**Hand-over note: survey contractor, site visit**

They need an electric six-rotor drone (hexacopter) to carry survey instruments outdoors. Two-person crews drive to a site by van, fly several times a day and pack up again. We expect to build 200 a year.

**Flying**
- 1,600 mm class: the rotor axes lie on a 1,600 mm circle.
- Payload 14 kg.
- One hour of hover on a charge without payload. With the full payload, 20 minutes with a fifth of the charge still left.
- 44.4 V nominal supply, to suit their ground equipment.
- Satellite navigation. The pilot must be able to tell nose from tail by eye.

**Handling**
- No more than 18 kg ready to fly without payload, because two people carry it over rough ground.
- Packed for the van, the aircraft must fit a space 750 x 750 x 600 mm. Anything that doesn't stay on it may be up to 1,000 mm long.
- Packing, rebuilding and changing batteries must need no tools. Crews work in poor light, so nothing may go back together in a way that makes the aircraft fly wrongly.

**Payload connection (fixed by their instruments)**
- Four M4 screws, put in from below, on a 100 mm square with one corner pointing forward.
- Instruments hang up to 250 mm below the mounting face while the aircraft stands on the ground.
- One M12 A-coded 8-way socket with 12 V at 0.8 A, a serial link and a trigger line.

**Conditions**
- Showers, spray and dust.
- Hard landings: 5 g, level, with the full payload, without permanent bending.

The designer's answer:

**What the brief turns into**

I budget 13.4 kg with batteries. The chosen parts add up to about 15.8 kg with cables, so I size everything for 15.8 + 14 = 29.8 kg.

- Loaded hover: 29.8 x 9.81 / 6 = 48.7 N a rotor.
- Full thrust: 100 N a rotor, about twice the weight, for gusts and climbing. The parts are sized for it, though the controllers' speed limit leaves about 1.7 times.
- Landing at 5 g: 30 x 9.81 x 5 / 4 = 368 N a leg.

**1. The hour of hover sets propellers and packs**

Neighbouring rotor axes are 800 mm apart. A 28 inch propeller, 711 mm over its tips, leaves 89 mm between discs. Unloaded hover takes an estimated 1,470 W. Two six-cell 35 Ah packs in series hold 44.4 x 35 = 1,554 Wh, which lasts 63 minutes. Hover power rises as diameter falls: 26 inch propellers would need 1,470 x 28/26 = 1,583 W and last 59 minutes, so they fail. A 30 inch propeller leaves only 38 mm between discs.

**2. Direct drive, without a gearbox**

Loaded hover needs 1.64 N m at 2,860 rpm. The 120 rpm/V outer-rotor motor is rated at 1.9 N m and peaks at 3.7; full thrust needs about 3.35. At the controllers' limit of 3,720 rpm its back-EMF is 3,720 / 120 = 31 V, which leaves voltage in hand as the packs sag. A 100 rpm/V winding would need 37.2 V there, while 210 A through 20 milliohm of packs leaves about 40 V, and less near the reserve.

Two 6900 bearings carry the shaft. The lower one takes the 100 N thrust, against a static rating of about 1.3 kN. The upper one floats in its seat, loaded by a wave spring.

**3. Arms that come off, because folding does not fit**

The rotor stands 492 mm outside the stub's end. Folded down there, it would hit the ground, since the joint is only 381 mm up. Folded sideways, it would cross the next joint, 308 mm away. So each arm plugs in and is held by a hand-turned M42 x 1.5 collar, five turns from free.

The spigot carries 100 N x 0.492 m = 49 N m. Two keys enter it. One keeps the rotor upright. The other stands at one of four angles, for clockwise and anticlockwise drives on white and red arms, so no arm enters a socket of another kind. If it told only the drive directions apart, a red arm would also fit the two white arms' places of its own direction, and mark a false nose. The four angles are 65, 90, 115 and 165 degrees from the first key. The nearest differ by 25 degrees, or 6.7 mm round the spigot, while the keyways' flared mouths forgive 1.5 mm either way. Power and throttle pass through a keyed connector inside the coupling.

**4. A metal frame under a plastic skin**

The body could carry the arms itself. A nylon stub 44 mm across with a 1.8 mm wall has I = 53,000 mm4. At about 1 GPa that is one twenty-fifth of the bending stiffness of a 40 x 0.8 aluminium tube. So the arms do not rely on the nylon. Six such tubes sit in six cast ribs between a floor plate and a deck ledge, with a brace in each bay.

- Stub tube where it leaves the rib: 100 N x 620 mm / 947 mm3 = 65 MPa.
- Arm, 36 x 1 tube, where it leaves the plug: 100 N x 434 mm / 936 mm3 = 46 MPa.

Both are 6061-T6, which yields at 240 MPa. Carbon mouldings would be lighter, but 1,200 arms a year would each need laying up round metal ends, and the estimated endurance reaches the hour without them, if only by 3 minutes. The arm bends upward by 22 degrees on one 800 mm radius, so it needs one bending set-up.

**5. Legs that act as springs**

Two arches of 14 x 0.8 mm 42CrMo4 tube are bent soft, then hardened. At 5 g the bending at the clamp is 368 N x 267 mm / 104 mm3 = 950 MPa. A 22 x 1.5 aluminium leg would weigh the same and carry that moment, but store less than half the elastic energy. Carbon tube skids join the feet.

**6. Payload below, batteries above**

The 3 mm belly plate hangs on four steel posts by thumb screws. It is 6061-T6, soft enough for the clinch nuts that take the payload's screws. Its mounting face is 302.5 mm above the ground. A 126 mm square opening lets cooling air out.

The packs lie on a slotted deck under a hinged, latched lid. In loaded hover they make 82² x 0.02 = 134 W of heat, so two filtered 40 mm fans blow air through the deck. The lid is ASA, which lets satellite signals through to the receiver inside.

**7. Wiring, and water**

Each controller is limited to 35 A, or 210 A for six. The 150 A main fuse carries that briefly, and each arm has its own 50 A fuse. Two 14 AWG wires and a signal pair run inside each arm. The motors are open, so rain and air pass through the cups. The controllers are therefore potted, and their motor plugs sealed. O-rings seal the couplings.

The 12 V converter gives 1 A, of which the fans take 0.2 A.

**How the pieces are made**

- Body: PA6, rotationally moulded as one closed hollow, then routed open. Injection moulding would need a core that collapses out of six stubs.
- Lid: 1.2 mm ASA, vacuum formed. Its ring is routed and its antenna cradle printed.
- Cups, ribs and tees: A356, investment cast. The cup is about 100 mm wide inside at its waist and 91 at its rim, so a solid die core could not leave it.
- Arms: bent tube. Stub tubes: sawn and drilled.
- Floor plate (5052-H32), ledge, braces, motor plates and belly plate (6061-T6): laser cut, with no dies to pay back at 200 aircraft.
- Deck, pack stops and wall brackets: phenolic laminate, routed, with inside corners rounded for the cutter.
- Sockets, plugs, collars, motor bases, bells and propeller caps: turned from 6061-T6. Shafts: stainless 420, ground.
- Leg saddles (7075-T6) and caps (6061-T6): sawn bar, milled.
- Bought: propellers, motor windings and magnets, bearings, controllers, packs, connectors, fans, flight computer, radios, hinge, latch, skids and fasteners.

**Order of assembly**

1. Bond wall brackets and floor plate into the body through the hatch. Add ribs, braces, fans, computer and ledge.
2. Bond each socket into its stub tube, and push the tube through the stub into its rib.
3. Clamp the arches to the saddles, bond the tees and slide in the skids. Screw the gear to the floor plate with the four posts, then hang the belly plate.
4. Fit power board, fuse, battery inlets, deck, packs and lid.
5. Build each motor and screw it to its plate. Slide the collar on the arm, bond in plug and cup, and draw the leads through. Fit controller and motor.
6. Plug in the arms, check each motor's direction and fit the propellers.

For service, the deck lifts out through the hatch. A motor comes out after four screws under its cup, on leads long enough to reach its plug.

**Check against the brief**

The aircraft can't be released before its arms are retuned and pass the vibration test called for below.

| Target | Verdict |
|---|---|
| 1,600 mm rotor circle; 44.4 V | Met: 2 x 800 mm; 2 x 22.2 V |
| 14 kg payload | Met: hover uses 1.64 of 1.9 N m |
| One hour unloaded | To be tested: 63 minutes to empty on estimated power, 50 with a fifth kept |
| 20 minutes loaded, a fifth left | To be tested: 0.8 x 35 Ah / 82 A = 20.5 minutes on an estimated current, which leaves almost no margin; starting above 34 °C, heat cuts it short |
| 18 kg | Met: about 15.8 kg, though 18% over my budget |
| Largest piece | Met: about 640 x 660 x 502 mm, in 750 x 750 x 600 |
| Other pieces, 1,000 mm | Met: arm with its propeller in line, 867 mm |
| No tools | Met: collars, latch, straps and plugs work by hand |
| No wrong rebuild | Met for the arms' places: four kinds of plug and socket keep each red arm to its own place, and each white arm to the two places of its drive direction. Open for a slack collar: the contacts overlap by 9 mm and the collar draws 7.5, so an arm has power before it is tight. It needs a stop mark that can be felt |
| Nose visible | Met by day: two red arms, which fit only their own places, and red front skid sleeves. Not shown for poor light: add lights, or try it at dusk |
| Satellite navigation | To be tested for reception and compass error |
| Payload mount, 250 mm height, socket | Met: four M4 nuts on a 100 mm square, corner forward; 302.5 mm; 0.8 A left at 12 V, with serial and trigger lines |
| Rain and dust | To be tested |
| 5 g landing | To be tested: fuller estimates give 1,100 MPa in the legs, with yield near 6 g only if their hardening is specified for 1,320 MPa, not the usual 900, and up to 180 MPa in the belly plate |

Weak spots, all still open:

- Packs warm by an estimated 26 K in 20 loaded minutes. Starting above about 24 °C brings the 50 °C warning; above 34 °C the 60 °C limit ends the flight early. That takes stronger fans and a larger 12 V converter, unless the buyer's sites stay cooler.
- A 2 g touch-down tilted by 5 degrees puts an estimated 750 MPa in a skid. If the maker's bending strength is too near that, the skid needs a larger tube.
- The speed limit holds thrust to about 1.7 times the loaded weight throughout the flight, and near the reserve the packs give no more than that either. What gusts it can hold against has to be worked out.
- The motor pods' first vibration, up and down on their arms, is estimated at 23 Hz (18 N/mm under 0.87 kg), which each run-up crosses. A higher one is estimated at 69 Hz. Without a speed limit, a full-thrust burst on fresh packs would reach 68 turns a second, and in unloaded hover, at 47.7 x √(15.8 / 29.8) = 34.7 turns, the two blades beat 69 times a second, rising to 2 x 47.7 = 95 with the full payload. So the arms must be retuned, by tube size or pod mass, until no vibration falls on the hover's 34.7 to 47.7 turns or 69 to 95 beats. Then this needs a ground test through every speed up to the controllers' limit, and no release if the arms shake in any hover, loaded or not, until they are retuned again. That limit is set to 62 turns a second, a tenth below 69; there the rotors still lift (62 / 47.7)² = 1.7 times the loaded weight, and if the test asks for a lower limit, the arms must be retuned too.
- There is no contactor; pulling a battery plug isolates the aircraft. With the lid shut, only the arming button or the remote stops the motors; the buyer must be asked if that will do.

design.py (build123d, millimetres) builds the pieces and their assembly, and ends with product, the parts list, where each made piece names the folder of its shop programs. Its other words: bodies: what moves as one, the first standing still; joins: how the copies of a body hold; joints: a tree, each at 0 in the pose drawn; after: joints that move first; holds_by: the pair that keeps a setting, or hand, or load; followers: pushed along until they touch; cables: drawn only; order: each copy with the way it comes from, and how far; show: about six seconds of the product at work; comes_out: pulls right out; slings: cloth or cord fast to two bodies; carries: the load of its use; yearly: how many are made in a year; spec: the ratings, loads, sizes and flows of such a product; drives: what moves each axis; tools: tool points with their payload; balances: it walks, flies, swims or balances. Part 1 of 4:

FILE: design.py
"""Six-rotor industrial aircraft with plug-in curved arms. The nose, between the red arms, points to -x."""

import functools
import math

from build123d import *


def sin(degrees):
    return math.sin(math.radians(degrees))


def cos(degrees):
    return math.cos(math.radians(degrees))


# ---- Layout
ROTOR_R = 800
AZIMUTHS = (150, 90, 30, 330, 270, 210)  # rotors 1 to 6; odd ones turn anticlockwise
BLADE_ANGLES = (50, 8, 118, 57, 4, 123)
BELLY_Z = 332  # underside of the body above the floor
CLEAR = {2.2: 2.5, 2.5: 2.9, 3: 3.4, 4: 4.5}  # clearance holes
CORNER = 2  # inside corners of routed plates
BOND, SLEEVE_PLAY = 0.1, 0.3  # glue line against a moulded wall, and on the diameter of a bonded sleeve

# ---- Body, from its underside
BODY_R, BILGE_R, RIM_Z, RIM_EDGE_R, HATCH_R = 179, 53, 98, 8, 137
HATCH_FLAT, FLAT_CORNER = 127, 4  # at the nose, so that the gasket passes inside the hinge
BILGE = (BODY_R - BILGE_R, BILGE_R)  # centre of the side's arc
BODY_WALL = 1.8
ARM_Z = 49
STUB_ROOT_D, STUB_END_D, STUB_TAPER, STUB_NECK_R, STUB_END, STUB_BLEND = 66, 44, (216, 292), 50, 308, 12
STUB_BORE, STUB_BORE_DEPTH = 41, 30  # the socket's ring closes the gap, bedded in sealant on the stub's end
TRIM, TRIM_EDGE_R = 12, 8  # closed ends of the mouldings, cut off afterwards
FLOOR_OPENING_R = 72  # the floor plate closes it
FAN_R, FAN_AZIMUTHS, FAN, FAN_BORE, FAN_PITCH = 100, (120, 240), (40, 40, 10), 38, 32  # cooling air comes in under each pack
AIR_OUTLET_D, OUTLET_FILTER_W, FILTER_T = 56, 60, 1.2  # and leaves under the power board

# ---- Lid, hinge and latch, in the body's frame
DOME_R, DOME_TOP, LID_R, LID_EDGE_Z = 196, 170, 150, 99
DOME_Z = DOME_TOP - DOME_R
LID_WALL = 1.2
KNUCKLE_D = 4.4  # of the hinge; it sets the gap in which the gasket lies
LID_RING_R, LID_RING_EDGE_R, LID_RING_Z, LID_RING_H = 135, 145, RIM_Z + KNUCKLE_D, 8
LID_RING_FLAT = 125  # at the nose for the hinge, and on one side for the stay
GASKET_EDGE, GASKET_W, GASKET_T = 0.5, 6, 6
STAY_AT, STAY_D, STAY_HOLE, STAY_EYE_T = (20, -128.5), 1.5, 2, 0.8
HINGE_X, HINGE_Z, HINGE_L, HINGE_PIN_D, LEAF_T, LID_OPEN = -152, RIM_Z + KNUCKLE_D / 2, 36, 2, 1.2, 105
LEAF_W, FIXED_LEAF_W, MID_KNUCKLE = 17.5, 11.5, 12
HINGE_HOLES, LID_HOLES = [(-143.5, y) for y in (-13, 13)], [(-140, y) for y in (-7, 0, 7)]
NOTCH_W, NOTCH_X = HINGE_L + 3, -144.5
PILOT_D, PILOT_DEPTH = 1.8, 6.5  # for ST2.2 screws
LATCH_SLOPE, LATCH_FLAT = 42, 0.7  # the latch sits on a flat of the shoulder
LATCH = Plane((BILGE[0] + (BILGE_R - LATCH_FLAT) * cos(LATCH_SLOPE), 0, BILGE[1] + (BILGE_R - LATCH_FLAT) * sin(LATCH_SLOPE)),
              x_dir=(-sin(LATCH_SLOPE), 0, cos(LATCH_SLOPE)), z_dir=(cos(LATCH_SLOPE), 0, sin(LATCH_SLOPE)))
KEEPER = LATCH.offset(DOME_R + BOND - (LATCH.origin - Vector(0, 0, DOME_Z)).dot(LATCH.z_dir))
LATCH_HOLES, KEEPER_HOLES = [(x, 0) for x in (-4, 4)], [(30, y) for y in (-4, 4)]
LATCH_PIVOT, LATCH_CRANK, LATCH_OPEN, LEVER_W = (9.5, 0, 3.5), 9, 80, 12.4
HOOK_X, HOOK_LIP, KEEPER_T, LOOP_WIRE = 22.5, 2, 1, 1.6
LOOP_PIN = Vector(LATCH_PIVOT) - Vector(LATCH_CRANK, 0, 0)
LOOP_BAR = LATCH.to_local_coords(KEEPER.from_local_coords((HOOK_X + LOOP_WIRE / 2, 0, KEEPER_T + LOOP_WIRE / 2)))
NUT_PLATE = (17, 10, 3)
ANTENNA_D, ANTENNA_H, ANTENNA_Z, CRADLE_WALL, CRADLE_LIP, CRADLE_TOP = 60, 16, 146, 1.6, 6, 165.6
CLIP = Pos(0, 0, DOME_Z) * Rot(0, -27, 0) * Pos(0, 0, DOME_R - LID_WALL - 4)  # where the antenna's lead leaves the dome

PLATE_T = 3
FLOOR_T, FLOOR_R, SPOKE_R, SPOKE_W = 1.5, 98, 124, 46
FLOOR_TOP = BODY_WALL + FLOOR_T
STUB_TUBE_D, STUB_TUBE_WALL, STUD_L = 40, 0.8, 8
RIB_W, RIB_WALL, RIB_EDGE, RIB_SLEEVE, RIB_FOOT, RIB_FOOT_T, RIB_FOOT_GAP = 43.4, 1.6, 1.5, (138, 180), (88, SPOKE_R), 2.5, 14
RIB_PAD, RIB_PAD_T, RIB_PAD_GAP, RIB_CHEEK = 117, 6, 24, 38
RIB_GUSSET, RIB_GUSSET_W, RIB_ROOT_R = (132, 152), 51, 4  # gussets and a round root lead the sleeve's load into the pads
RIB_BRIDGE_END, RIB_BRIDGE_R = 128, 8  # the bridge between the feet runs out under the braces' grooves
RIB_STUDS, RIB_STUD_HOLE, RIB_SCREWS = [(96, y) for y in (-13, 13)], 4.3, [(124, y) for y in (-16, 16)]
BRACE_X, BRACE_Z, BRACE_L, BRACE_T, BRACE_BAR, BRACE_PLAY, GROOVE_W, GROOVE_DEPTH = 124.5, 7, 91.5, 2, 5, 0.4, 2.3, 3.5
LEDGE_Z, LEDGE_R, LEDGE_FLATS, LEDGE_TAIL, LEDGE_CORNER = 41, 134, (108, 126), 100, 60
DECK_Z, DECK_R, DECK_NOTCH = LEDGE_Z + PLATE_T, 134, (101, 74)
DECK_TOP = DECK_Z + PLATE_T
DECK_SCREW_R = 127  # one over each rib, so that the deck keeps the ledge round
STOP_Y, STOP_W, STOP_H, STOP_TENON, STOP_RELIEF, STOP_PLAY = 56, 32, 13, 20, 3.4, 1
BRACKET_X, BRACKET_T, BRACKET_W, BRACKET_EAR_W, BRACKET_BEVEL, BRACKET_BAR = 160, 2, 50, 62, 1.5, 7
NUT_SHANK, STUD_D = {3: 4.2, 4: 5.4}, 4  # holes for clinch nuts, standoffs and studs in aluminium
COUNTERSINK_D = 9  # ISO 10642 M4

# ---- Electrics
PACK, PACK_GAP, PACK_LEAD_X, PACK_SENSOR_X, SENSOR_PLUG = (200, 90, 68), 1, 70, -88, (4, 6, 8)
STRAP_X, STRAP_W, STRAP_T = 40, 20, 1.5
STRAP_Y = PACK[1] + PACK_GAP / 2
INLET_AT, INLET, INLET_POLE, INLET_EAR = (116, 22), (13, 24), 6, 11  # QS8; 20 apart, so that finger and thumb take a plug by its ends
INLET_POST_L, INLET_POST_STUD, LEAD_SLOT, LEAD_SLOT_X = 20, 6, (10, 26), 115.5  # the posts lift the plugs to the rim, and leave the leads room to bend
INLET_Z = DECK_Z + INLET_POST_L
MAIN_LEAD_D, MAIN_LEAD_R = 6.3, 19  # 8 AWG, and the radius of its bends
BUTTON_AT, BUTTON_HOLE, BUTTON_DEPTH = (32, -110), 7.2, 18  # under the body, where a finger reaches it with the lid shut
BOARD_FLAT, BOARD_T, BOARD_CORNER, BOARD_Z = 62, 2, 4, BODY_WALL + 10
BOARD_TOP = BOARD_Z + BOARD_T
BOARD_HOLE_R = 52
BOARD_HOLES = [(BOARD_HOLE_R * cos(a), BOARD_HOLE_R * sin(a)) for a in (60, 120, 240, 300)]
OUTLET_R, OUTLET_W, OUTLET_H, OUTLET_POLE, PLUG_END = 52.5, 15.5, 8.2, 3.6, 79  # XT60
SIGNAL_AT, LINK_X, LINK_PITCH, GH_H = (56, 13.5), -55.5, 14, 4.2  # JST GH sockets: one beside each outlet, and three for the computer, each with its own pin count
FAN_SOCKETS, FAN_SOCKET = [(x, 34.5) for x in (-26.5, -16.5)], (8, 5, 8.6)  # JST PH, so that no throttle lead plugs into the fans' 12 V
FEED_AT, FEED, FEED_HOLE, FEED_THREAD, OUTLET_HOLE = (51, 7.5), (12, 9, 9), 5.2, 8, 2.7  # M5 screw terminals; plus on the +y side
LUG_W, LUG_T, LUG_BARREL, LUG_BARREL_D, LUG_BORE = 10, 1.6, (9, 20), 8, 4.5  # DIN 46234, 5-10
FUSE_X, FUSE_HOLDER, FUSE_STUDS = 86, (20, 46, 20), 30  # MIDI
AUX_AT, AUX, AUX_POLE, AUX_HOLE, AUX_PLUG_H = (-5.5, 33.5), (10.2, 5.2, 6), 2.5, 1.8, 8  # XT30, the payload's 12 V
PAYLOAD_SOCKET_AT, PAYLOAD_SOCKET_THREAD, PAYLOAD_SOCKET_HOLE, PAYLOAD_SOCKET_DEPTH = (38, 108), 16, 16.5, 14  # M12 A-coded, IEC 61076-2-101, in an M16 x 1.5 panel housing
COMPUTER_X, COMPUTER, DAMPER = -92, (55, 40, 16), (10, 10, 6)
RADIO, RECEIVER = (11, 30, 46), (9, 26, 40)

# ---- Arm coupling: z runs outward from the end of the stub, x points up
SPIGOT_D, TIP_D, SPIGOT_PLAY, SPIGOT_TIP = 32, 31, 0.06, -19  # H8/e7, anodised and greased, in two steps, which meet their bores only over the last 8
SPIGOT_STEP, SOCKET_STEP, TAPER_L = 3, -10.5, 1.5
THREAD_D, THREAD_PITCH, THREAD_PLAY, COLLAR_TURNS = 42, 1.5, 0.07, 5  # M42 x 1.5 6H/6e, anodised and greased
SOCKET_TAIL, SOCKET_FLOOR, SOCKET_RING, SOCKET_FACE, RELIEF_D, RELIEF_END = -28, -22, 2, 13, 39.7, 4.5
SEAL_D, SEAL_CORD, SEAL_Z, SEAL_GROOVE_D, SEAL_GROOVE_W = 29.5, 1.5, 8, 29.6, 2  # on the spigot, squeezed by a fifth: it seals the contacts
BRAKE_D, BRAKE_CORD, BRAKE_Z, BRAKE_GROOVE_D, BRAKE_GROOVE_W = 35.5, 2, 21.7, 39.3, 2.65  # in the collar's lip: it keeps rain out and brakes every turn
BRAKE_RAMP, BRAKE_RAMP_ANGLE = 0.5, 20  # ISO 3601-2 lead-in, deeper than the squeeze of 0.35: the collar's ring rides up it onto the plug
FLANGE_D, FLANGE_END, ARM_ROOT, PLUG_TAIL, PLUG_BORE = 39.5, 19, 24, 58, 29.5
PLUG_END_BORE, PLUG_FLARE = 31.7, (42, 46)  # the tail is thin beyond its screws
COLLAR_D, COLLAR_RING_D, COLLAR_RING_W, COLLAR_START = 48, 46.4, 3, 2.5
COLLAR_BORE, COLLAR_THREAD, COLLAR_LIP_D, LIP_EDGE = 42.4, (5.5, 15.5), 36.5, 0.3
FLUTES, FLUTE_D, FLUTE_DEPTH = 24, 4, 0.7
KEY_W, KEY_L, KEY_Z, KEY_SEAT_R, KEY_PRESS = 3, 22, -15, 14.3, 0.02  # DIN 6885 A 3 x 3 x 22, pressed down on the floor of its pocket
KEYWAY_W, KEYWAY_R, KEYWAY_END, KEYWAY_MOUTH = (3.06, 3.4), 14.1, -4.5, (6, 4)  # the first key sets the rotor upright; the second only tells the four kinds apart
KEY_ANGLES = ((45, 135), (45, 210), (45, 110), (45, 160))  # anticlockwise and clockwise drives on white arms, then on red ones: none goes into another kind's stub
STUB_SCREW_Z, ARM_SCREW_Z, SQUARE, DIAGONALS = -13, 38, (0, 90, 180, 270), (45, 135, 225, 315)
INSERT_D, INSERT_FLANGE_D, INSERT_L, INSERT_SEAT, INSERT_POLE, INSERT_SIGNAL = 24, 26, 10, -6, 6, 8  # the pins end 2 inside the spigot
INSERT_KEY_W, INSERT_KEY_R, INSERT_PLAY = 3, 12.9, 0.1
ARM_LEADS = [(3.5, "red", (0, INSERT_POLE)), (3.5, "black", (0, -INSERT_POLE)), (2, "white", (INSERT_SIGNAL, 0))]
LEAD_IN = 0.5
UP = (Align.CENTER, Align.CENTER, Align.MIN)
DOWN = (Align.CENTER, Align.CENTER, Align.MAX)

ARM_D, ARM_WALL, ARM_STRAIGHT, ARM_BEND_R, ARM_TURN, ARM_RUN = 36, 1, 62, 800, 22, 28
ARM_RAMP_ANGLE = 30  # the collar's ring goes on over the root, and crosses it again as the collar is undone
ARM_RAMP_L = BRAKE_RAMP * cos(ARM_RAMP_ANGLE) / sin(ARM_RAMP_ANGLE)
NECK_D, NECK_SWELL, NECK_L, NECK_BLEND = 44, (2, 18), 54, 4
NECK_SPIGOT_L, NECK_BORE, NECK_SCREW_RUN = 24, 30, -13
GROMMET_GRIP, GROMMET_L, GROMMET_FLANGE_D, GROMMET_FLANGE_T = 0.8, 4, 32.4, 1.5
DRAIN_D, DRAIN_RUN = 2.5, 4.5  # under the neck
CUP_X = ROTOR_R - STUB_END - ARM_ROOT
CUP_Z, CUP_H, CUP_D, CUP_WAIST, CUP_BARREL_R, CUP_EDGE_R = 53, 62, 103, 29, 115, 6
CUP_WALL, CUP_FAR_WALL, CUP_FLOOR, AIR_SLOT = 1.5, 1.1, 2, (38, 14, 29)  # the wall is thickest at the neck, where the load passes

# ---- Drive in the cup; heights from the cup's underside
POST_CIRCLE, POST_L = 75, 30
CONTROLLER, CONTROLLER_HOLES, CONTROLLER_THREAD = (58, 38, 8), [(x, y) for x in (-24, 24) for y in (-13, 13)], 7
CONTROLLER_TOP = CUP_FLOOR + CONTROLLER[2]
BOOT, BOOT_X, BOOT_PITCH = (10, 18, 7), -22, 5  # where the supply and throttle leads are moulded into the controller
PHASE_X, PHASE_Z, PHASE_D, PHASE_PITCH, PHASE_PLUG_L = 8, CONTROLLER_TOP + 9, 17, 3.6, 18  # the motor's sealed plug
PHASE_NOSE_D, PHASE_NOSE_L, PHASE_SEAL_D, PHASE_SEAL_RUN = 14.5, 9, 12, 3
MOTOR_PLATE_Z = CUP_FLOOR + POST_L
MOTOR_PLATE_BORE, MOTOR_PLATE_HUB_D, MOTOR_PLATE_ARM = 14, 34, 14
BASE_Z = MOTOR_PLATE_Z + PLATE_T
BASE_D, BASE_T, BASE_CIRCLE, BASE_STEP_D, BASE_H, BASE_LAND_D = 48, 6, 39, 33, 21.5, 19.5
BASE_LUG_W, BASE_LUG_CORNER = 9, 4.2
BEARING_BORE, BEARING_D, BEARING_W, BALL_CIRCLE, BALL_D = 10, 22, 6, 16, 3.2  # 6900
BEARING_ZS, JOURNAL_D = (3, BASE_H - BEARING_W), BEARING_BORE - 0.01  # 10 g5: the inner rings slide on, and the shaft's screw clamps them
BEARING_SEAT_D, FLOATING_SEAT_D = BEARING_D - 0.01, BEARING_D + 0.01  # 22 M7 below, where the thrust goes, and 22 H6 above
WAVE_D, WAVE_W, WAVE_T, WAVE_H, WAVE_BITE = 21.7, 2, 0.25, 1.5, 0.1  # the spring under the floating ring: 2.8 free, 40 N as fitted
BEARING_SPACER_D, WASHER_T = 13.5, 1.6
STATOR_Z, STATOR_D, STATOR_BORE, STATOR_H, SLOTS, COIL_END = 8, 78, 30, 12, 36, 2
AIR_GAP, MAGNET_T, POLES, MOTOR_D = 0.5, 2, 42, 86
YOKE_BORE = STATOR_D + 2 * (AIR_GAP + MAGNET_T)
SEAT_PLAY = 0.04  # for retaining compound
BELL_HEEL_D, BELL_HEEL = 13, 1.5
BELL_Z = BASE_Z + BASE_H + BELL_HEEL
BELL_SPIGOT, BELL_RIM, BELL_CROWN, BELL_H, BELL_HUB_D = 2.5, 3.5, 6.5, 10, 32
SPOKES, BELL_SPOKE_W, BELL_WINDOW_R, BELL_WINDOW_CORNER = 10, 3.5, (18, 39.5), 2.2
BELL_HOLE_D, BELL_HOLE_CIRCLE = 5.5, 23.5  # they lighten the hub, under the propeller
SHAFT_PRESS, SHAFT_HEAD_D, SHAFT_HEAD_Z, SHAFT_HEAD_T, PIN_D, PIN_TOP = 0.03, 13, 8, 1.5, 6, 21
SHAFT_WASHER_Z = BEARING_ZS[0] - BASE_H - BELL_HEEL - WASHER_T
SHAFT_END, SHAFT_THREAD, SHAFT_SEAT_Z, PIN_PLAY = SHAFT_WASHER_Z + WASHER_T + 0.4, 9, -1, 0.03  # it ends inside the lower ring

# ---- Propeller, 28 x 9.2 inch
HUB_D, HUB_H, HUB_BORE, PROP_CIRCLE = 36, 12, 10, 20
CAP_D, CAP_T, CAP_BORE, CAP_EDGE = 30, 3, 6, 1
BUSH_D, BUSH_L, BUSH_EDGE = HUB_BORE - 0.06, 12.3, 0.3
BLADE = [  # radius, leading edge, trailing edge, height of the chord's middle, pitch angle, thickness
    (8, 15, -15, 6, 0, 10), (24, 15, -15, 6, 5, 10), (42, 16, -16, 6, 13, 9), (65, 19, -24, 5.5, 19, 7.5), (90, 22, -32, 4.5, 20, 6.5),
    (115, 23, -35, 4, 19, 6), (150, 24, -32, 4.5, 16, 5), (200, 24, -25, 5.5, 13, 4), (250, 22, -19, 6.5, 11, 3.2),
    (300, 19, -14, 7.5, 10, 2.5), (330, 16, -11, 8, 9, 2), (347, 13, -10, 8, 9, 1.7), (355.5, 7, -9, 8, 9, 1.2)]

LEG_D, LEG_WALL, ARCH_X = 14, 0.8, 60
ARCH_TOP, SHOULDER_R, SHOULDER_TURN, THIGH, KNEE_R, KNEE_TURN, KNEE_ROLL = 56, 120, 23, 63, 228, 55, 6
CLAMP, CLAMP_GAP, CLAMP_Y, CLAMP_SCREW_X = (32, 16, 12), 1, 45, 10.5
CLAMP_COUNTERBORE = (8, 4.5)
GEAR_X, SADDLE_END, SADDLE_WAIST, SADDLE_CORNER, SADDLE_EAR_T, SADDLE_GAP = 82, 88, 6, 4.2, 6, 0.5
PILOT_BOSS_D, PILOT_HOLE_D, GEAR_POST_L, GEAR_POST_STUD, THUMB_L = 10, 10.5, 20, 12, 10
ARCH_Z = BELLY_Z - CLAMP[2] - CLAMP_GAP / 2
CLAMP_HOLES = [(-CLAMP_SCREW_X, 0), (CLAMP_SCREW_X, 0)]
GEAR_HOLES = [(fore * GEAR_X, y) for fore in (-1, 1) for y in (-CLAMP_Y, CLAMP_Y)]
GEAR_POST_Z = BELLY_Z - SADDLE_GAP - SADDLE_EAR_T
BELLY_PLATE_D, BELLY_PLATE_T, BELLY_OPENING_W, BELLY_OPENING_CORNER, PAYLOAD_SQUARE = 206, PLATE_T, 126, 12, 100
BELLY_PLATE_Z = GEAR_POST_Z - GEAR_POST_L - BELLY_PLATE_T
SKID_D, SKID_WALL, SKID_L, SLEEVE_D, SLEEVE_L, SLEEVE_X, END_CAP_T = 8, 2, 636, 18, 200, 96, 2
SLEEVE_BORE = SKID_D - 0.6  # it grips the skid, and pulls off by hand
SKID_Z = SLEEVE_D / 2
TEE_BAR_D, TEE_BAR_L, TEE_POST_D, TEE_H, TEE_HEEL, TEE_FLOOR, TEE_PLAY = 15, 26, 18, 27, 8.5, 9, 0.1
TEE_SOCKET_D, TEE_SOCKET_CORNER = LEG_D + 0.6, 0.5  # as cast, with room for epoxy


# ================================================================ Shared sketches and curves
def half_section(points):
    """A closed outline of (radius, z) points, to be revolved about z."""
    with BuildSketch(Plane.XZ) as section:
        with BuildLine():
            Polyline(*points, close=True)
        make_face()
    return section.sketch


def taper_section(plane, start, end, swell, radii, first_r, wall):
    """Half section of a round limb that goes from one radius to another in two tangent arcs, inset by wall."""
    (x0, x1), (r0, r1) = swell, radii
    way = math.copysign(1, r1 - r0)
    slope = 2 * math.degrees(math.atan(abs(r1 - r0) / (x1 - x0)))
    both = (x1 - x0) / sin(slope)
    first = (both - first_r if way < 0 else first_r) + way * wall
    turn = (x0 + first * sin(slope), r0 - wall + way * first * (1 - cos(slope)))
    with BuildSketch(plane) as section:
        with BuildLine():
            Polyline((x0, r0 - wall), (start, r0 - wall), (start, 0), (end, 0), (end, r1 - wall), (x1, r1 - wall))
            RadiusArc((x0, r0 - wall), turn, -way * first)
            RadiusArc(turn, (x1, r1 - wall), way * (both - first))
        make_face()
    return section.sketch


def flatted(radius, flat, azimuths=(180,)):
    """A disc with a flat toward each azimuth."""
    with BuildSketch() as disc:
        Circle(radius)
        for azimuth in azimuths:
            with PolarLocations(flat, 1, azimuth):
                Rectangle(radius, 2 * radius, align=(Align.MIN, Align.CENTER), mode=Mode.SUBTRACT)
        fillet(disc.vertices().filter_by(lambda v: v.X < radius / 2), FLAT_CORNER)
    return disc.sketch


def on_circle(diameter, angles):
    return [(diameter / 2 * cos(a), diameter / 2 * sin(a)) for a in angles]


def radial(radius, z, angles=DIAGONALS):
    """Places round the z axis whose own z points outward."""
    return [Rot(0, 0, a) * Pos(radius, 0, z) * Rot(0, 90, 0) for a in angles]


def leg_curve():
    """One leg's centre line from the top of the arch: the ends of its straights, and the way of each."""
    way, down = Vector(0, 1, 0), Vector(0, 0, -1)
    points, ways = [way * ARCH_TOP], [way]
    for radius, turn, roll, run in ((SHOULDER_R, SHOULDER_TURN, 0, THIGH), (KNEE_R, KNEE_TURN, KNEE_ROLL, None)):
        toward = down * cos(roll) + Vector(1, 0, 0) * sin(roll)
        points.append(points[-1] + (way * sin(turn) + toward * (1 - cos(turn))) * radius)
        way, down = way * cos(turn) + toward * sin(turn), toward * cos(turn) - way * sin(turn)
        points.append(points[-1] + way * (run or (SKID_Z - ARCH_Z - points[-1].Z) / way.Z - TEE_FLOOR))
        ways.append(way)
    return points, ways


LEG_POINTS, LEG_WAYS = leg_curve()
FOOT = LEG_POINTS[-1] + LEG_WAYS[-1] * TEE_FLOOR + Vector(ARCH_X, 0, ARCH_Z)
TEE_LEAN = math.degrees(math.asin(LEG_WAYS[-1].X))
POST_HOLES, BASE_HOLES, PROP_HOLES = (on_circle(d, DIAGONALS) for d in (POST_CIRCLE, BASE_CIRCLE, PROP_CIRCLE))
DECK_HOLES = on_circle(2 * DECK_SCREW_R, (*AZIMUTHS[5:], *AZIMUTHS[:5]))
FLOOR_STUDS, LEDGE_HOLES = ([(x * cos(a) - y * sin(a), x * sin(a) + y * cos(a)) for a in AZIMUTHS for x, y in holes] for holes in (RIB_STUDS, RIB_SCREWS))
STOPS = [(fore * (PACK[0] / 2 + STOP_PLAY + PLATE_T / 2), side * STOP_Y) for fore in (-1, 1) for side in (-1, 1)]
INLETS = [(INLET_AT[0], side * INLET_AT[1]) for side in (1, -1)]
INLET_HOLES = [(x + dx, y) for x, y in INLETS for dx in (-INLET_EAR, INLET_EAR)]
PAYLOAD_HOLES, BELL_HOLES = on_circle(PAYLOAD_SQUARE * math.sqrt(2), SQUARE), on_circle(BELL_HOLE_CIRCLE, SQUARE)
FANS, FAN_SCREWS = [Rot(0, 0, a) * Pos(FAN_R, 0) for a in FAN_AZIMUTHS], [(side * FAN_PITCH / 2, side * FAN_PITCH / 2) for side in (-1, 1)]
ARM_BEND_END = Vector(ARM_STRAIGHT + ARM_BEND_R * sin(ARM_TURN), 0, ARM_BEND_R * (1 - cos(ARM_TURN)))
NECK_WAY = Vector(cos(ARM_TURN), 0, sin(ARM_TURN))
ARM_END = ARM_BEND_END + NECK_WAY * ARM_RUN
ALONG_ARM = Location(Plane((0, 0, 0), x_dir=(0, 0, 1), z_dir=(1, 0, 0)))
ALONG_NECK = Pos(ARM_END) * Rot(0, -ARM_TURN, 0) * ALONG_ARM
NECK = Pos(-CUP_X, 0, -CUP_Z) * ALONG_NECK  # the same place, in the cup's frame
NECK_SCREW, DRAIN = (radial(ARM_D / 2, run, [180])[0] for run in (NECK_SCREW_RUN, DRAIN_RUN))
NECK_SPIGOT_D = PLUG_TAIL_D = ARM_D - 2 * ARM_WALL - SLEEVE_PLAY
ARM_SCREWS = [ALONG_ARM * place for place in radial(ARM_D / 2, ARM_SCREW_Z - ARM_ROOT)] + [ALONG_NECK * NECK_SCREW]
STUB_TUBE_L, RIB_BORE, RIB_BORE_L = STUB_END - RIB_SLEEVE[0], STUB_TUBE_D + SLEEVE_PLAY, RIB_SLEEVE[1] - RIB_SLEEVE[0] + RIB_ROOT_R
STUBS = [Rot(0, 0, a) * Pos(STUB_END, 0, ARM_Z) * ALONG_ARM for a in AZIMUTHS]


# ================================================================ Body, arms and lid
@functools.cache
def body_skin(wall=0):
    """The body as it leaves its mould, closed all round; with wall, the room inside it."""
    with BuildPart() as stub:
        revolve(taper_section(Plane.XZ, BILGE[0], STUB_END + TRIM - wall, STUB_TAPER, (STUB_ROOT_D / 2, STUB_END_D / 2), STUB_NECK_R, wall), Axis.X)
        fillet(stub.edges().sort_by(Axis.X)[-1], TRIM_EDGE_R - wall)
    with BuildPart() as skin:
        with BuildSketch(Plane.XZ) as bowl:
            with Locations(BILGE):
                Circle(BILGE_R - wall)
                Rectangle(BILGE[0], 2 * (BILGE_R - wall), align=(Align.MAX, Align.CENTER))
            with Locations((0, RIM_Z - wall)):
                Rectangle(BODY_R, BILGE_R, align=Align.MIN, mode=Mode.SUBTRACT)
            fillet(bowl.vertices().group_by(Axis.Y)[-1].sort_by(Axis.X)[-1], RIM_EDGE_R - wall)
        revolve(axis=Axis.Z)
        with Locations((0, 0, ARM_Z)), PolarLocations(0, 6, min(AZIMUTHS)):
            add(stub.part)
        fillet(skin.edges().filter_by(GeomType.BSPLINE), STUB_BLEND + wall)
        with Locations(LATCH.offset(-wall)):
            Box(30, 60, 5, align=UP, mode=Mode.SUBTRACT)
    return skin.part


FLOOR_HOLES = [(GEAR_HOLES, PILOT_HOLE_D), ([BUTTON_AT], BUTTON_HOLE), ([PAYLOAD_SOCKET_AT], PAYLOAD_SOCKET_HOLE), (on_circle(2 * FAN_R, FAN_AZIMUTHS), FAN_BORE),
               ([tuple((fan * Pos(screw)).position)[:2] for fan in FANS for screw in FAN_SCREWS], CLEAR[3])]


def make_body():
    hatch = flatted(HATCH_R, HATCH_FLAT)
    with BuildPart() as body:
        add(body_skin())
        add(body_skin(BODY_WALL), mode=Mode.SUBTRACT)
        with BuildSketch(Plane.XY.offset(RIM_Z)):
            add(hatch)
        extrude(amount=-2 * BODY_WALL, mode=Mode.SUBTRACT)
        with Locations(*STUBS):
            Cylinder(STUB_END_D, 2 * TRIM, align=UP, mode=Mode.SUBTRACT)
            Hole(STUB_BORE / 2, STUB_BORE_DEPTH)
        with Locations(*[stub * place for stub in STUBS for place in radial(STUB_END_D / 2, STUB_SCREW_Z, SQUARE)]):
            Hole(CLEAR[2.5] / 2, 2 * BODY_WALL)
        with Locations(*[Pos(x, y, RIM_Z) for x, y in HINGE_HOLES], *[LATCH.location * Pos(x, y) for x, y in LATCH_HOLES]):
            Hole(CLEAR[2.5] / 2, 2 * BODY_WALL)
        for places, d in FLOOR_HOLES:
            with Locations(*places):
                Hole(d / 2, 2 * BODY_WALL)
        Hole(FLOOR_OPENING_R, 2 * BODY_WALL)
    return body.part


@functools.cache
def cup_skin(swelled, wall=0):
    """The cup and its neck up to the arm's end, solid; with wall, the room inside."""
    shift = (wall - CUP_FAR_WALL) / 2 if wall else 0
    with BuildPart() as skin:
        with BuildSketch(Plane.XZ.shift_origin((shift, 0, 0))) as barrel:
            with Locations((CUP_D / 2 - CUP_BARREL_R, CUP_WAIST)):
                Circle(CUP_BARREL_R - wall + shift)
            with Locations((0, CUP_FLOOR if wall else 0)):
                Rectangle(CUP_D, CUP_H - (CUP_FLOOR if wall else 0), align=Align.MIN, mode=Mode.INTERSECT)
            fillet(barrel.vertices().filter_by(lambda v: v.X > 1).sort_by(Axis.Y)[0], CUP_EDGE_R - wall)
        revolve(axis=Axis((shift, 0, 0), (0, 0, 1)))
        if swelled:
            along = Plane(NECK.position, x_dir=NECK_WAY, z_dir=(0, -1, 0))
            revolve(taper_section(along, wall, NECK_L, NECK_SWELL, (ARM_D / 2, NECK_D / 2), NECK_D / 2 - NECK_BLEND, wall), Axis(NECK.position, NECK_WAY))
        else:
            with Locations(NECK * Pos(0, 0, wall)):
                Cylinder(ARM_D / 2 - wall, NECK_L, align=UP)
        fillet(skin.edges().filter_by(GeomType.BSPLINE), NECK_BLEND + wall)
    return skin.part


def make_cup(swelled=True):
    """Three of the cups have a swelled neck. Its spigot is bonded and screwed in the arm, and its floor cools the speed controller."""
    spigot = NECK_SPIGOT_D / 2
    with BuildPart() as end:
        revolve(half_section([(0, -NECK_SPIGOT_L), (spigot - LEAD_IN, -NECK_SPIGOT_L), (spigot, LEAD_IN - NECK_SPIGOT_L), (spigot, 0), (0, 0)]), Axis.Z)
    with BuildPart() as cup:
        add(cup_skin(swelled))
        with Locations(NECK):
            add(end.part)
        add(cup_skin(swelled, CUP_WALL), mode=Mode.SUBTRACT)
        with Locations(NECK):
            Hole(NECK_BORE / 2, NECK_SPIGOT_L)
        for place, d in ((NECK_SCREW, 2.5), (DRAIN, DRAIN_D)):
            with Locations(NECK * place):
                Hole(d / 2, NECK_BLEND)
        with BuildSketch():
            with GridLocations(0, 2 * AIR_SLOT[2], 1, 2):
                SlotOverall(*AIR_SLOT[:2])
            with Locations(*POST_HOLES, *CONTROLLER_HOLES):
                Circle(CLEAR[3] / 2)
        extrude(amount=CUP_FLOOR, mode=Mode.SUBTRACT)
    return cup.part


@functools.cache
def make_plain_cup():
    """The other three run straight into the arm."""
    return make_cup(swelled=False)


def make_nose_cup():
    return make_plain_cup()


@functools.cache
def make_arm():
    with BuildPart() as arm:
        with BuildLine() as centre:
            root = Line((0, 0, 0), (ARM_STRAIGHT, 0, 0))
            TangentArc(root @ 1, ARM_BEND_END, tangent=root % 1)
            Line(ARM_BEND_END, ARM_END)
        with BuildSketch(Plane.YZ):
            Circle(ARM_D / 2)
            Circle(ARM_D / 2 - ARM_WALL, mode=Mode.SUBTRACT)
        sweep(path=centre.line)
        end = arm.faces().sort_by(Axis.X)[0]
        chamfer(end.outer_wire().edges(), BRAKE_RAMP, ARM_RAMP_L, reference=end)
        with Locations(*ARM_SCREWS):
            Hole(CLEAR[2.5] / 2, 2 * ARM_WALL)
    return arm.part


def make_nose_arm():
    return make_arm()


def make_neck_grommet():
    """Grips the leads and keeps rain out of the arm."""
    grip, flange = (NECK_BORE + GROMMET_GRIP) / 2, GROMMET_FLANGE_D / 2
    with BuildPart() as grommet:
        revolve(half_section([(0, -GROMMET_L), (grip - 1, -GROMMET_L), (grip, 1.5 - GROMMET_L), (grip, 0), (flange, 0), (flange, GROMMET_FLANGE_T), (0, GROMMET_FLANGE_T)]), Axis.Z)
        for d, _, place in ARM_LEADS:
            with Locations(place):
                Hole(d / 2)
    return grommet.part


def dome(radius):
    """The lid's sphere, with its seam on the side."""
    return Solid.make_sphere(radius, Plane((0, 0, DOME_Z), x_dir=(0, 1, 0)), angle1=0)


def make_lid():
    with BuildPart() as lid:
        add(dome(DOME_R))
        add(dome(DOME_R - LID_WALL), mode=Mode.SUBTRACT)
        with Locations((0, 0, LID_EDGE_Z)):
            Cylinder(LID_R, DOME_TOP, rotation=(0, 0, 90), align=UP, mode=Mode.INTERSECT)
        with BuildSketch(), Locations((NOTCH_X, 0)):
            RectangleRounded(LEAF_W, NOTCH_W, CORNER, align=(Align.MAX, Align.CENTER))
        extrude(amount=DOME_TOP, mode=Mode.SUBTRACT)
        with Locations(KEEPER), Locations(*KEEPER_HOLES):
            Hole(PILOT_D / 2, 2 * LID_WALL)
    return lid.part


def make_lid_ring():
    """Stiffens the lid's edge, lies on the gasket, and takes the stay and the screws of hinge and keeper."""
    opening = flatted(LID_RING_R, LID_RING_FLAT, (180, 270))
    with BuildPart() as ring:
        with BuildSketch(Plane.XY.offset(LID_RING_Z)):
            Circle(LID_RING_EDGE_R)
            add(opening, mode=Mode.SUBTRACT)
            with Locations(STAY_AT):
                Circle(STAY_HOLE / 2, mode=Mode.SUBTRACT)
        extrude(amount=LID_RING_H)
        add(dome(DOME_R - LID_WALL - BOND), mode=Mode.INTERSECT)
        with Locations(*[(x, y, LID_RING_Z) for x, y in LID_HOLES]):
            Hole(PILOT_D / 2, LID_RING_H)
        with Locations(KEEPER), Locations(*KEEPER_HOLES):
            Hole(PILOT_D / 2, PILOT_DEPTH + LID_WALL)
    return ring.part


def make_antenna_cradle():
    inside, floor = ANTENNA_D / 2 + 1, ANTENNA_Z - CRADLE_WALL
    flare = ANTENNA_Z + ANTENNA_H - CRADLE_LIP
    with BuildPart() as cradle:
        revolve(half_section([(inside / 2, floor), (inside + CRADLE_WALL, floor), (inside + CRADLE_WALL, flare), (inside + CRADLE_LIP, flare + CRADLE_LIP),
                              (inside + CRADLE_LIP, CRADLE_TOP), (inside, CRADLE_TOP), (inside, ANTENNA_Z), (inside / 2, ANTENNA_Z)]), Axis.Z)
        add(dome(DOME_R - LID_WALL - BOND), mode=Mode.INTERSECT)
        with Locations((-inside, 0, ANTENNA_Z + 1)):  # way out for the lead
            Box(3 * CRADLE_LIP, 10, 2 * ANTENNA_H, align=UP, mode=Mode.SUBTRACT)
    return cradle.part


def make_gasket():
    """A D-seal that the latched lid squeezes by 27%, which takes about 40 N in all."""
    outside, inside = (flatted(HATCH_R + out, HATCH_FLAT + out) for out in (GASKET_EDGE + GASKET_W, GASKET_EDGE))
    with BuildPart() as gasket:
        with BuildSketch():
            add(outside)
            add(inside, mode=Mode.SUBTRACT)
        extrude(amount=GASKET_T)  # it is hollow, with a wall of 0.6
        fillet(gasket.edges().group_by(Axis.Z)[-1], 0.45 * GASKET_W)
    return gasket.part


# ================================================================ Frame and plates
def make_floor_plate():
    """The frame's lower chord. It takes the landing gear's screws, locates the ribs by its studs and carries the electronics."""
    with BuildPart() as plate:
        with BuildSketch() as outline:
            Circle(FLOOR_R)
            with PolarLocations(0, 6, min(AZIMUTHS)):
                Rectangle(SPOKE_R, SPOKE_W, align=(Align.MIN, Align.CENTER))
            Rectangle(SPOKE_R - 2, COMPUTER[1] - 2, align=(Align.MAX, Align.CENTER))
            with Locations(*FANS):
                Rectangle(FAN[0] + 2, FAN[1] + 2, mode=Mode.SUBTRACT)
            fillet(outline.vertices(), CORNER)
            Circle(AIR_OUTLET_D / 2, mode=Mode.SUBTRACT)
            for holes, d in ((GEAR_HOLES, NUT_SHANK[4]), (BOARD_HOLES, NUT_SHANK[3]), (FLOOR_STUDS, STUD_D)):
                with Locations(*holes):
                    Circle(d / 2, mode=Mode.SUBTRACT)
        extrude(amount=FLOOR_T)
    return plate.part


@functools.cache
def rib_blank(bore=RIB_BORE):
    """A sleeve on two webs, each with a foot, a pad, a gusset and a groove for a brace; x and z are the body's radius and height."""
    foot, inside = FLOOR_TOP + RIB_FOOT_T, RIB_W - 2 * RIB_WALL
    ends = [Rot(0, 0, side * 30) * Pos(BRACE_X, -side * BRACE_L / 2) for side in (-1, 1)]
    with BuildPart() as rib:
        with BuildSketch(Plane.XZ):
            Polygon((RIB_FOOT[0], FLOOR_TOP), (RIB_FOOT[1], FLOOR_TOP), (RIB_SLEEVE[0], BRACE_Z - RIB_EDGE), (RIB_SLEEVE[1], RIB_CHEEK), (RIB_SLEEVE[1], ARM_Z),
                    (RIB_SLEEVE[0], ARM_Z), (RIB_SLEEVE[0] - RIB_ROOT_R, LEDGE_Z), (RIB_PAD, LEDGE_Z), (RIB_FOOT[0], foot), align=None)
        extrude(amount=RIB_W / 2, both=True)
        with BuildSketch(Plane.XY.offset(BRACE_Z - RIB_EDGE)), Locations(*ends):
            RectangleRounded(GROOVE_W + 2 * RIB_EDGE, 2 * GROOVE_DEPTH, RIB_EDGE / 2)
        extrude(amount=LEDGE_Z - BRACE_Z + RIB_EDGE)
        fillet([edge for edge in rib.edges().filter_by(Axis.Z) if math.isclose(abs(edge.center().Y), RIB_W / 2) and RIB_FOOT[1] < edge.center().X < RIB_SLEEVE[0] - 1], RIB_EDGE / 2)
        with BuildSketch(Plane.XY.offset(LEDGE_Z)):  # gussets
            Polygon((RIB_GUSSET[0], -RIB_GUSSET_W / 2), (RIB_GUSSET[1], -RIB_W / 2), (RIB_GUSSET[1], RIB_W / 2), (RIB_GUSSET[0], RIB_GUSSET_W / 2), align=None)
        extrude(amount=RIB_ROOT_R, both=True)
        with BuildSketch(Plane.XZ), Locations((RIB_SLEEVE[0], LEDGE_Z)):  # the step for the ledge
            RectangleRounded(RIB_W, RIB_W, RIB_ROOT_R, align=(Align.MAX, Align.MIN))
        extrude(amount=RIB_W, both=True, mode=Mode.SUBTRACT)
        with BuildSketch(Plane.XY.offset(BRACE_Z)), PolarLocations(BRACE_X, 2, -30, 120):
            RectangleRounded(GROOVE_W, BRACE_L + 2 * BRACE_PLAY, LEAD_IN)
        extrude(amount=LEDGE_Z, mode=Mode.SUBTRACT)
        with BuildSketch(Plane.YZ):  # between the webs, and between the pads
            with Locations((0, foot)):
                RectangleRounded(inside, LEDGE_Z - RIB_PAD_T - foot, RIB_EDGE, align=(Align.CENTER, Align.MIN))
                Rectangle(RIB_PAD_GAP, ARM_Z, align=(Align.CENTER, Align.MIN))
        extrude(amount=RIB_SLEEVE[1], dir=(1, 0, 0), mode=Mode.SUBTRACT)
        with BuildSketch():  # between the feet, where four of the ribs stand over a gear nut
            SlotOverall(2 * RIB_PAD, RIB_FOOT_GAP)
            with Locations((RIB_BRIDGE_END, 0)):
                RectangleRounded(RIB_W, inside - 2 * RIB_EDGE, RIB_BRIDGE_R, align=(Align.MIN, Align.CENTER))
        extrude(amount=foot, mode=Mode.SUBTRACT)
        for diameter, length, mode in ((RIB_W, RIB_SLEEVE[1] - RIB_SLEEVE[0], Mode.ADD), (bore, RIB_BORE_L, Mode.SUBTRACT)):
            with BuildSketch(Plane.YZ.offset(RIB_SLEEVE[1])):
                with Locations((0, ARM_Z)):
                    Circle(diameter / 2)
            extrude(amount=-length, mode=mode)
    return rib.part


def make_rib():
    """Stands on the floor plate's studs, holds a stub tube and carries the deck ledge. It is clear of the shell all round."""
    with BuildPart() as rib:
        add(rib_blank())
        with Locations(Pos(RIB_SLEEVE[1], 0, ARM_Z) * ALONG_ARM):
            Hole(RIB_BORE / 2, RIB_BORE_L + LEAD_IN)
            Cone(RIB_BORE / 2, RIB_BORE / 2 + LEAD_IN, LEAD_IN, align=DOWN, mode=Mode.SUBTRACT)
        with Locations(*[(x, y, FLOOR_TOP) for x, y in RIB_STUDS]):
            Hole(RIB_STUD_HOLE / 2, RIB_FOOT_T)
        with Locations(*[(x, y, LEDGE_Z) for x, y in RIB_SCREWS]):
            Hole(4 / 2, RIB_PAD_T)
    return rib.part


def make_brace():
    """A cross between two ribs, which keeps the deck ledge from swaying over the floor plate; y is the height."""
    x, y = BRACE_L / 2 - BRACE_BAR, (LEDGE_Z - BRACE_Z) / 2
    with BuildPart() as brace:
        with BuildSketch() as outline:
            Rectangle(BRACE_L, 2 * y)
            with PolarLocations(0, 2):
                Polygon((-x, y), (0, BRACE_BAR / 2), (x, y), align=None, mode=Mode.SUBTRACT)
                Polygon((x * BRACE_BAR / (2 * y - BRACE_BAR), 0), (x, BRACE_BAR - y), (x, y - BRACE_BAR), align=None, mode=Mode.SUBTRACT)
            fillet(outline.vertices().filter_by(lambda v: abs(v.Y) < y - 1), CORNER / 2)
        extrude(amount=BRACE_T)
    return brace.part


def make_stub_tube():
    """From the rib to the socket, in the coupling's frame."""
    with BuildPart() as part:
        with BuildSketch():
            Circle(STUB_TUBE_D / 2)
            Circle(STUB_TUBE_D / 2 - STUB_TUBE_WALL, mode=Mode.SUBTRACT)
        extrude(amount=-STUB_TUBE_L)
        with Locations(*radial(STUB_TUBE_D / 2, STUB_SCREW_Z, SQUARE)):
            Hole(CLEAR[2.5] / 2, 2 * STUB_TUBE_WALL)
    return part.part


def bracket_half_height(y):
    """Half the height of the room inside the body, at the back of a wall bracket."""
    out = math.hypot(BRACKET_X + BRACKET_T, y) - BILGE[0]
    return math.sqrt((BILGE_R - BODY_WALL - BOND) ** 2 - out**2) + BRACKET_BEVEL

def make_wall_bracket():
    """A ladder that props the body's side between two stubs; two of the six carry a radio.
    It is pushed outward until both bevels lie on the wall, so the wall's thickness only moves it in or out."""
    ear, high, low = BRACKET_EAR_W / 2, bracket_half_height(0), bracket_half_height(BRACKET_EAR_W / 2)
    window = BRACKET_W - 2 * BRACKET_BAR
    with BuildPart() as bracket:
        with BuildSketch() as outline:
            with BuildLine():
                for side in (1, -1):
                    ThreePointArc((-ear, side * low), (0, side * high), (ear, side * low))
                    Line((side * ear, -low), (side * ear, low))
            make_face()
        extrude(amount=BRACKET_T)
        chamfer(bracket.edges().filter_by(GeomType.CIRCLE).group_by(Axis.Z)[-1], BRACKET_BEVEL)
        with BuildSketch():
            with Locations((-ear, -BRACKET_BAR), (ear, -BRACKET_BAR)):
                RectangleRounded(BRACKET_EAR_W - BRACKET_W, 2 * high, 5)
            with Locations((0, high)):
                RectangleRounded(window, 34, 2 * CORNER)
            with Locations((0, 4), (0, -20)):
                RectangleRounded(window, 18, 2 * CORNER)
        extrude(amount=BRACKET_T, mode=Mode.SUBTRACT)
    return bracket.part


def ledge_opening():
    with BuildSketch() as opening:
        RegularPolygon(LEDGE_FLATS[0], 6, major_radius=False, rotation=30)
        with Locations((LEDGE_TAIL, 0)):
            Rectangle(LEDGE_R, 2 * LEDGE_R, align=(Align.MIN, Align.CENTER), mode=Mode.SUBTRACT)
        fillet(opening.vertices(), LEDGE_CORNER)
    return opening.sketch


def make_deck_ledge():
    """The frame's upper chord: one ring, which goes in through the hatch. Its tail holds the posts of the battery inlets, whose leads pass with their lugs on."""
    opening = ledge_opening()
    with BuildPart() as ledge:
        with BuildSketch():
            Circle(LEDGE_R)
            with PolarLocations(LEDGE_FLATS[1], 5, 60, 300):
                Rectangle(LEDGE_R, LEDGE_R, align=(Align.MIN, Align.CENTER), mode=Mode.SUBTRACT)
            add(opening, mode=Mode.SUBTRACT)
            with Locations(*[(LEAD_SLOT_X, y) for _, y in INLETS]):
                RectangleRounded(*LEAD_SLOT, 3, mode=Mode.SUBTRACT)
            with Locations(*DECK_HOLES, *INLET_HOLES):
                Circle(NUT_SHANK[3] / 2, mode=Mode.SUBTRACT)
        extrude(amount=PLATE_T)
        with Locations(*[(x, y, PLATE_T) for x, y in LEDGE_HOLES]):
            CounterSinkHole(CLEAR[4] / 2, COUNTERSINK_D / 2, counter_sink_angle=90)
    return ledge.part


def make_deck():
    """The slotted battery deck, which lifts out through the hatch. The fans blow on the packs through its slots."""
    with BuildPart() as deck:
        with BuildSketch() as outline:
            Circle(DECK_R)
            with PolarLocations(DECK_NOTCH[0], 2):  # for the inlets, and for a finger
                Rectangle(DECK_R, DECK_NOTCH[1], align=(Align.MIN, Align.CENTER), mode=Mode.SUBTRACT)
            with PolarLocations(LEDGE_FLATS[1], 5, 60, 300):
                Rectangle(DECK_R, DECK_R, align=(Align.MIN, Align.CENTER), mode=Mode.SUBTRACT)
            fillet(outline.vertices(), 3 * CORNER)
            with GridLocations(0, 26, 1, 4):
                SlotOverall(92, 19, mode=Mode.SUBTRACT)
            with GridLocations(146, 22, 2, 7):
                SlotOverall(42, 17, mode=Mode.SUBTRACT)
            with GridLocations(0, 172, 1, 2), GridLocations(0, 22, 1, 3):
                SlotOverall(42, 17, mode=Mode.SUBTRACT)
            with GridLocations(2 * STRAP_X - 4, 2 * (STRAP_Y + 15), 2, 2):
                SlotOverall(20, 11, mode=Mode.SUBTRACT)
            with GridLocations(2 * STRAP_X - 4, 2 * (STRAP_Y - 21), 2, 2):
                SlotOverall(26, 16, rotation=90, mode=Mode.SUBTRACT)
            with GridLocations(2 * STRAP_X, 2 * STRAP_Y + STRAP_T, 2, 2):
                SlotOverall(STRAP_W + 6, 5, mode=Mode.SUBTRACT)
            with Locations(*STOPS):
                SlotCenterToCenter(STOP_TENON, PLATE_T + 2 * BOND, rotation=90, mode=Mode.SUBTRACT)
            with Locations(*DECK_HOLES):
                Circle(CLEAR[3] / 2, mode=Mode.SUBTRACT)
        extrude(amount=PLATE_T)
    return deck.part


def make_pack_stop():
    """Stands in the deck at each end of a pack; y is the height above the deck."""
    with BuildPart() as stop:
        with BuildSketch() as outline:
            Rectangle(STOP_W, STOP_H, align=(Align.CENTER, Align.MIN))
            fillet(outline.vertices().group_by(Axis.Y)[-1], 2 * CORNER)
            Rectangle(STOP_TENON, PLATE_T - 2 * BOND, align=(Align.CENTER, Align.MAX))
            with GridLocations(STOP_TENON + STOP_RELIEF, 0, 2, 1):
                Circle(STOP_RELIEF / 2, mode=Mode.SUBTRACT)
        extrude(amount=PLATE_T)
    return stop.part


def make_nut_plate():
    with BuildPart() as plate:
        with BuildSketch():
            RectangleRounded(*NUT_PLATE[:2], CORNER)
        extrude(amount=NUT_PLATE[2])
        with Locations(*LATCH_HOLES):
            Hole(2.5 / 2)
    return plate.part


def make_power_board():
    with BuildPart() as board:
        with BuildSketch() as outline:
            RegularPolygon(BOARD_FLAT, 12, major_radius=False, rotation=15)
            fillet(outline.vertices(), BOARD_CORNER)
            with Locations(*BOARD_HOLES):
                Circle(3.2 / 2, mode=Mode.SUBTRACT)
            with Locations((FEED_AT[0], 0)), GridLocations(0, 2 * FEED_AT[1], 1, 2):
                Circle(FEED_HOLE / 2, mode=Mode.SUBTRACT)
            with PolarLocations(OUTLET_R, 6, min(AZIMUTHS)), GridLocations(0, 2 * OUTLET_POLE, 1, 2):
                Circle(OUTLET_HOLE / 2, mode=Mode.SUBTRACT)
            with Locations(AUX_AT), GridLocations(2 * AUX_POLE, 0, 2, 1):
                Circle(AUX_HOLE / 2, mode=Mode.SUBTRACT)
        extrude(amount=BOARD_T)
    return board.part


# ================================================================ Arm coupling
SOCKET_TAIL_D, THREAD_LEAD, MOUTH_D = STUB_TUBE_D - 2 * STUB_TUBE_WALL - SLEEVE_PLAY, 1, SPIGOT_D + 1.1  # the mouth is wider than the seal
SOCKET_INSIDE = [(MOUTH_D / 2, SOCKET_FACE), (SPIGOT_D / 2, SOCKET_FACE - TAPER_L), (SPIGOT_D / 2, SOCKET_STEP + TAPER_L), (TIP_D / 2, SOCKET_STEP), (TIP_D / 2, SOCKET_FLOOR)]
SPIGOT_R, TIP_R = (SPIGOT_D - SPIGOT_PLAY) / 2, (TIP_D - SPIGOT_PLAY) / 2
SPIGOT_OUTSIDE = [(TIP_R - LEAD_IN, SPIGOT_TIP), (TIP_R, SPIGOT_TIP + TAPER_L), (TIP_R, SPIGOT_STEP - TAPER_L), (SPIGOT_R, SPIGOT_STEP), (SPIGOT_R, SOCKET_FACE)]
SPIGOT_INSIDE = [(INSERT_FLANGE_D / 2 + LEAD_IN, SPIGOT_TIP), (INSERT_FLANGE_D / 2, SPIGOT_TIP + LEAD_IN), (INSERT_FLANGE_D / 2, INSERT_SEAT), (INSERT_D / 2, INSERT_SEAT)]
PLUG_NECK = [(ARM_D / 2, FLANGE_END), (ARM_D / 2, ARM_ROOT - BRAKE_RAMP * cos(BRAKE_RAMP_ANGLE) / sin(BRAKE_RAMP_ANGLE)), (ARM_D / 2 - BRAKE_RAMP, ARM_ROOT)]
PLUG_INSIDE = [(PLUG_END_BORE / 2, PLUG_TAIL), (PLUG_END_BORE / 2, PLUG_FLARE[1]), (PLUG_BORE / 2, PLUG_FLARE[0]), (PLUG_BORE / 2, SOCKET_FACE + 3), (INSERT_D / 2, SOCKET_FACE - 1)]
SEAL_GROOVE, BRAKE_GROOVE = ((z - w / 2, z + w / 2) for z, w in ((SEAL_Z, SEAL_GROOVE_W), (BRAKE_Z, BRAKE_GROOVE_W)))


def insert_key(play=0):
    """The key of a connector insert, which lies toward -y; with play, its keyway."""
    with BuildSketch() as key:
        Rectangle(INSERT_KEY_W - INSERT_PLAY / 2 + play / 2, INSERT_KEY_R - INSERT_PLAY + play, align=(Align.CENTER, Align.MAX))
    return key.sketch


def along_key(radius, angle):
    """The plane that touches the coupling at that radius, with its x along the axis."""
    return Plane((radius * cos(angle), radius * sin(angle), 0), x_dir=(0, 0, 1), z_dir=(cos(angle), sin(angle), 0))


def make_socket(hand=0):
    """For the white arms whose rotors turn anticlockwise. Its keys stand on its floor and reach into the bore, and the stub tube covers their pockets."""
    tail, thread, keyway = SOCKET_TAIL_D / 2, THREAD_D / 2, insert_key(INSERT_PLAY)
    with BuildPart() as socket:
        revolve(half_section([
            (INSERT_D / 2, SOCKET_TAIL), (tail - LEAD_IN, SOCKET_TAIL), (tail, SOCKET_TAIL + LEAD_IN), (tail, 0), (STUB_END_D / 2, 0), (STUB_END_D / 2, SOCKET_RING),
            (RELIEF_D / 2, SOCKET_RING), (RELIEF_D / 2, RELIEF_END), (thread, RELIEF_END), (thread, SOCKET_FACE - THREAD_LEAD), (thread - THREAD_LEAD, SOCKET_FACE),
            *SOCKET_INSIDE, (INSERT_D / 2, SOCKET_FLOOR)]), Axis.Z)
        extrude(keyway, amount=SOCKET_TAIL, mode=Mode.SUBTRACT)
        with Locations(*radial(tail, STUB_SCREW_Z, SQUARE)):
            Hole(2.5 / 2, tail / 2)
        with BuildSketch(*[along_key(KEY_SEAT_R, angle) for angle in KEY_ANGLES[hand]]), Locations((KEY_Z, 0)):
            SlotOverall(KEY_L + 2 * BOND, KEY_W - KEY_PRESS)
        extrude(amount=2 * KEY_W, mode=Mode.SUBTRACT)
    return socket.part


def make_clockwise_socket():
    return make_socket(hand=1)


def make_nose_socket():
    return make_socket(hand=2)


def make_clockwise_nose_socket():
    return make_socket(hand=3)


def make_plug(hand=0):
    """For the white arms whose rotors turn anticlockwise."""
    tail, keyway = PLUG_TAIL_D / 2, insert_key(INSERT_PLAY)
    with BuildPart() as plug:
        revolve(half_section([
            *SPIGOT_OUTSIDE, (FLANGE_D / 2, SOCKET_FACE), (FLANGE_D / 2, FLANGE_END), *PLUG_NECK, (tail, ARM_ROOT),
            (tail, PLUG_TAIL - LEAD_IN), (tail - LEAD_IN, PLUG_TAIL), *PLUG_INSIDE, *SPIGOT_INSIDE[::-1]]), Axis.Z)
        revolve(half_section([(r, z) for r, zs in ((SEAL_GROOVE_D / 2, SEAL_GROOVE), (SPIGOT_D, SEAL_GROOVE[::-1])) for z in zs]), Axis.Z, mode=Mode.SUBTRACT)
        extrude(keyway, amount=ARM_ROOT, both=True, mode=Mode.SUBTRACT)
        for angle, width in zip(KEY_ANGLES[hand], KEYWAY_W):  # each keyway has a flared mouth, which finds its key
            with BuildSketch(along_key(KEYWAY_R, angle)):
                SlotCenterPoint((SPIGOT_TIP, 0), (KEYWAY_END, 0), width)
                Polygon((SPIGOT_TIP, -KEYWAY_MOUTH[0] / 2), (SPIGOT_TIP + KEYWAY_MOUTH[1], -width / 2), (SPIGOT_TIP + KEYWAY_MOUTH[1], width / 2), (SPIGOT_TIP, KEYWAY_MOUTH[0] / 2), align=None)
            extrude(amount=KEY_W, mode=Mode.SUBTRACT)
        with Locations(*radial(tail, ARM_SCREW_Z)):
            Hole(2.5 / 2, tail / 2)
    return plug.part


def make_clockwise_plug():
    return make_plug(hand=1)


def make_nose_plug():
    return make_plug(hand=2)


def make_clockwise_nose_plug():
    return make_plug(hand=3)


FLUTE_R = COLLAR_D / 2 - FLUTE_DEPTH + FLUTE_D / 2
COLLAR_OUTSIDE = [(COLLAR_RING_D / 2 - LEAD_IN, COLLAR_START), (COLLAR_RING_D / 2, COLLAR_START + LEAD_IN), (COLLAR_RING_D / 2, COLLAR_START + COLLAR_RING_W),
                  (COLLAR_D / 2, COLLAR_START + COLLAR_RING_W + 1), (COLLAR_D / 2, ARM_ROOT - COLLAR_RING_W - 1), (COLLAR_RING_D / 2, ARM_ROOT - COLLAR_RING_W),
                  (COLLAR_RING_D / 2, ARM_ROOT - LEAD_IN), (COLLAR_RING_D / 2 - LEAD_IN, ARM_ROOT)]


def make_collar():
    bore, thread, lip, groove = COLLAR_BORE / 2, THREAD_D / 2, COLLAR_LIP_D / 2, BRAKE_GROOVE_D / 2
    with BuildPart() as collar:
        revolve(half_section([
            *COLLAR_OUTSIDE, (lip + LIP_EDGE, ARM_ROOT), (lip, ARM_ROOT - LIP_EDGE), (lip, BRAKE_GROOVE[1]), (groove, BRAKE_GROOVE[1]), (groove, BRAKE_GROOVE[0]),
            (lip, BRAKE_GROOVE[0]), (lip, FLANGE_END), (bore, FLANGE_END), (bore, COLLAR_THREAD[1]), (thread, COLLAR_THREAD[1]),
            (thread, COLLAR_THREAD[0]), (bore, COLLAR_THREAD[0]), (bore, COLLAR_START + LEAD_IN), (bore + LEAD_IN, COLLAR_START)]), Axis.Z)
        with PolarLocations(FLUTE_R, FLUTES):
            Hole(FLUTE_D / 2, ARM_ROOT)
    return collar.part
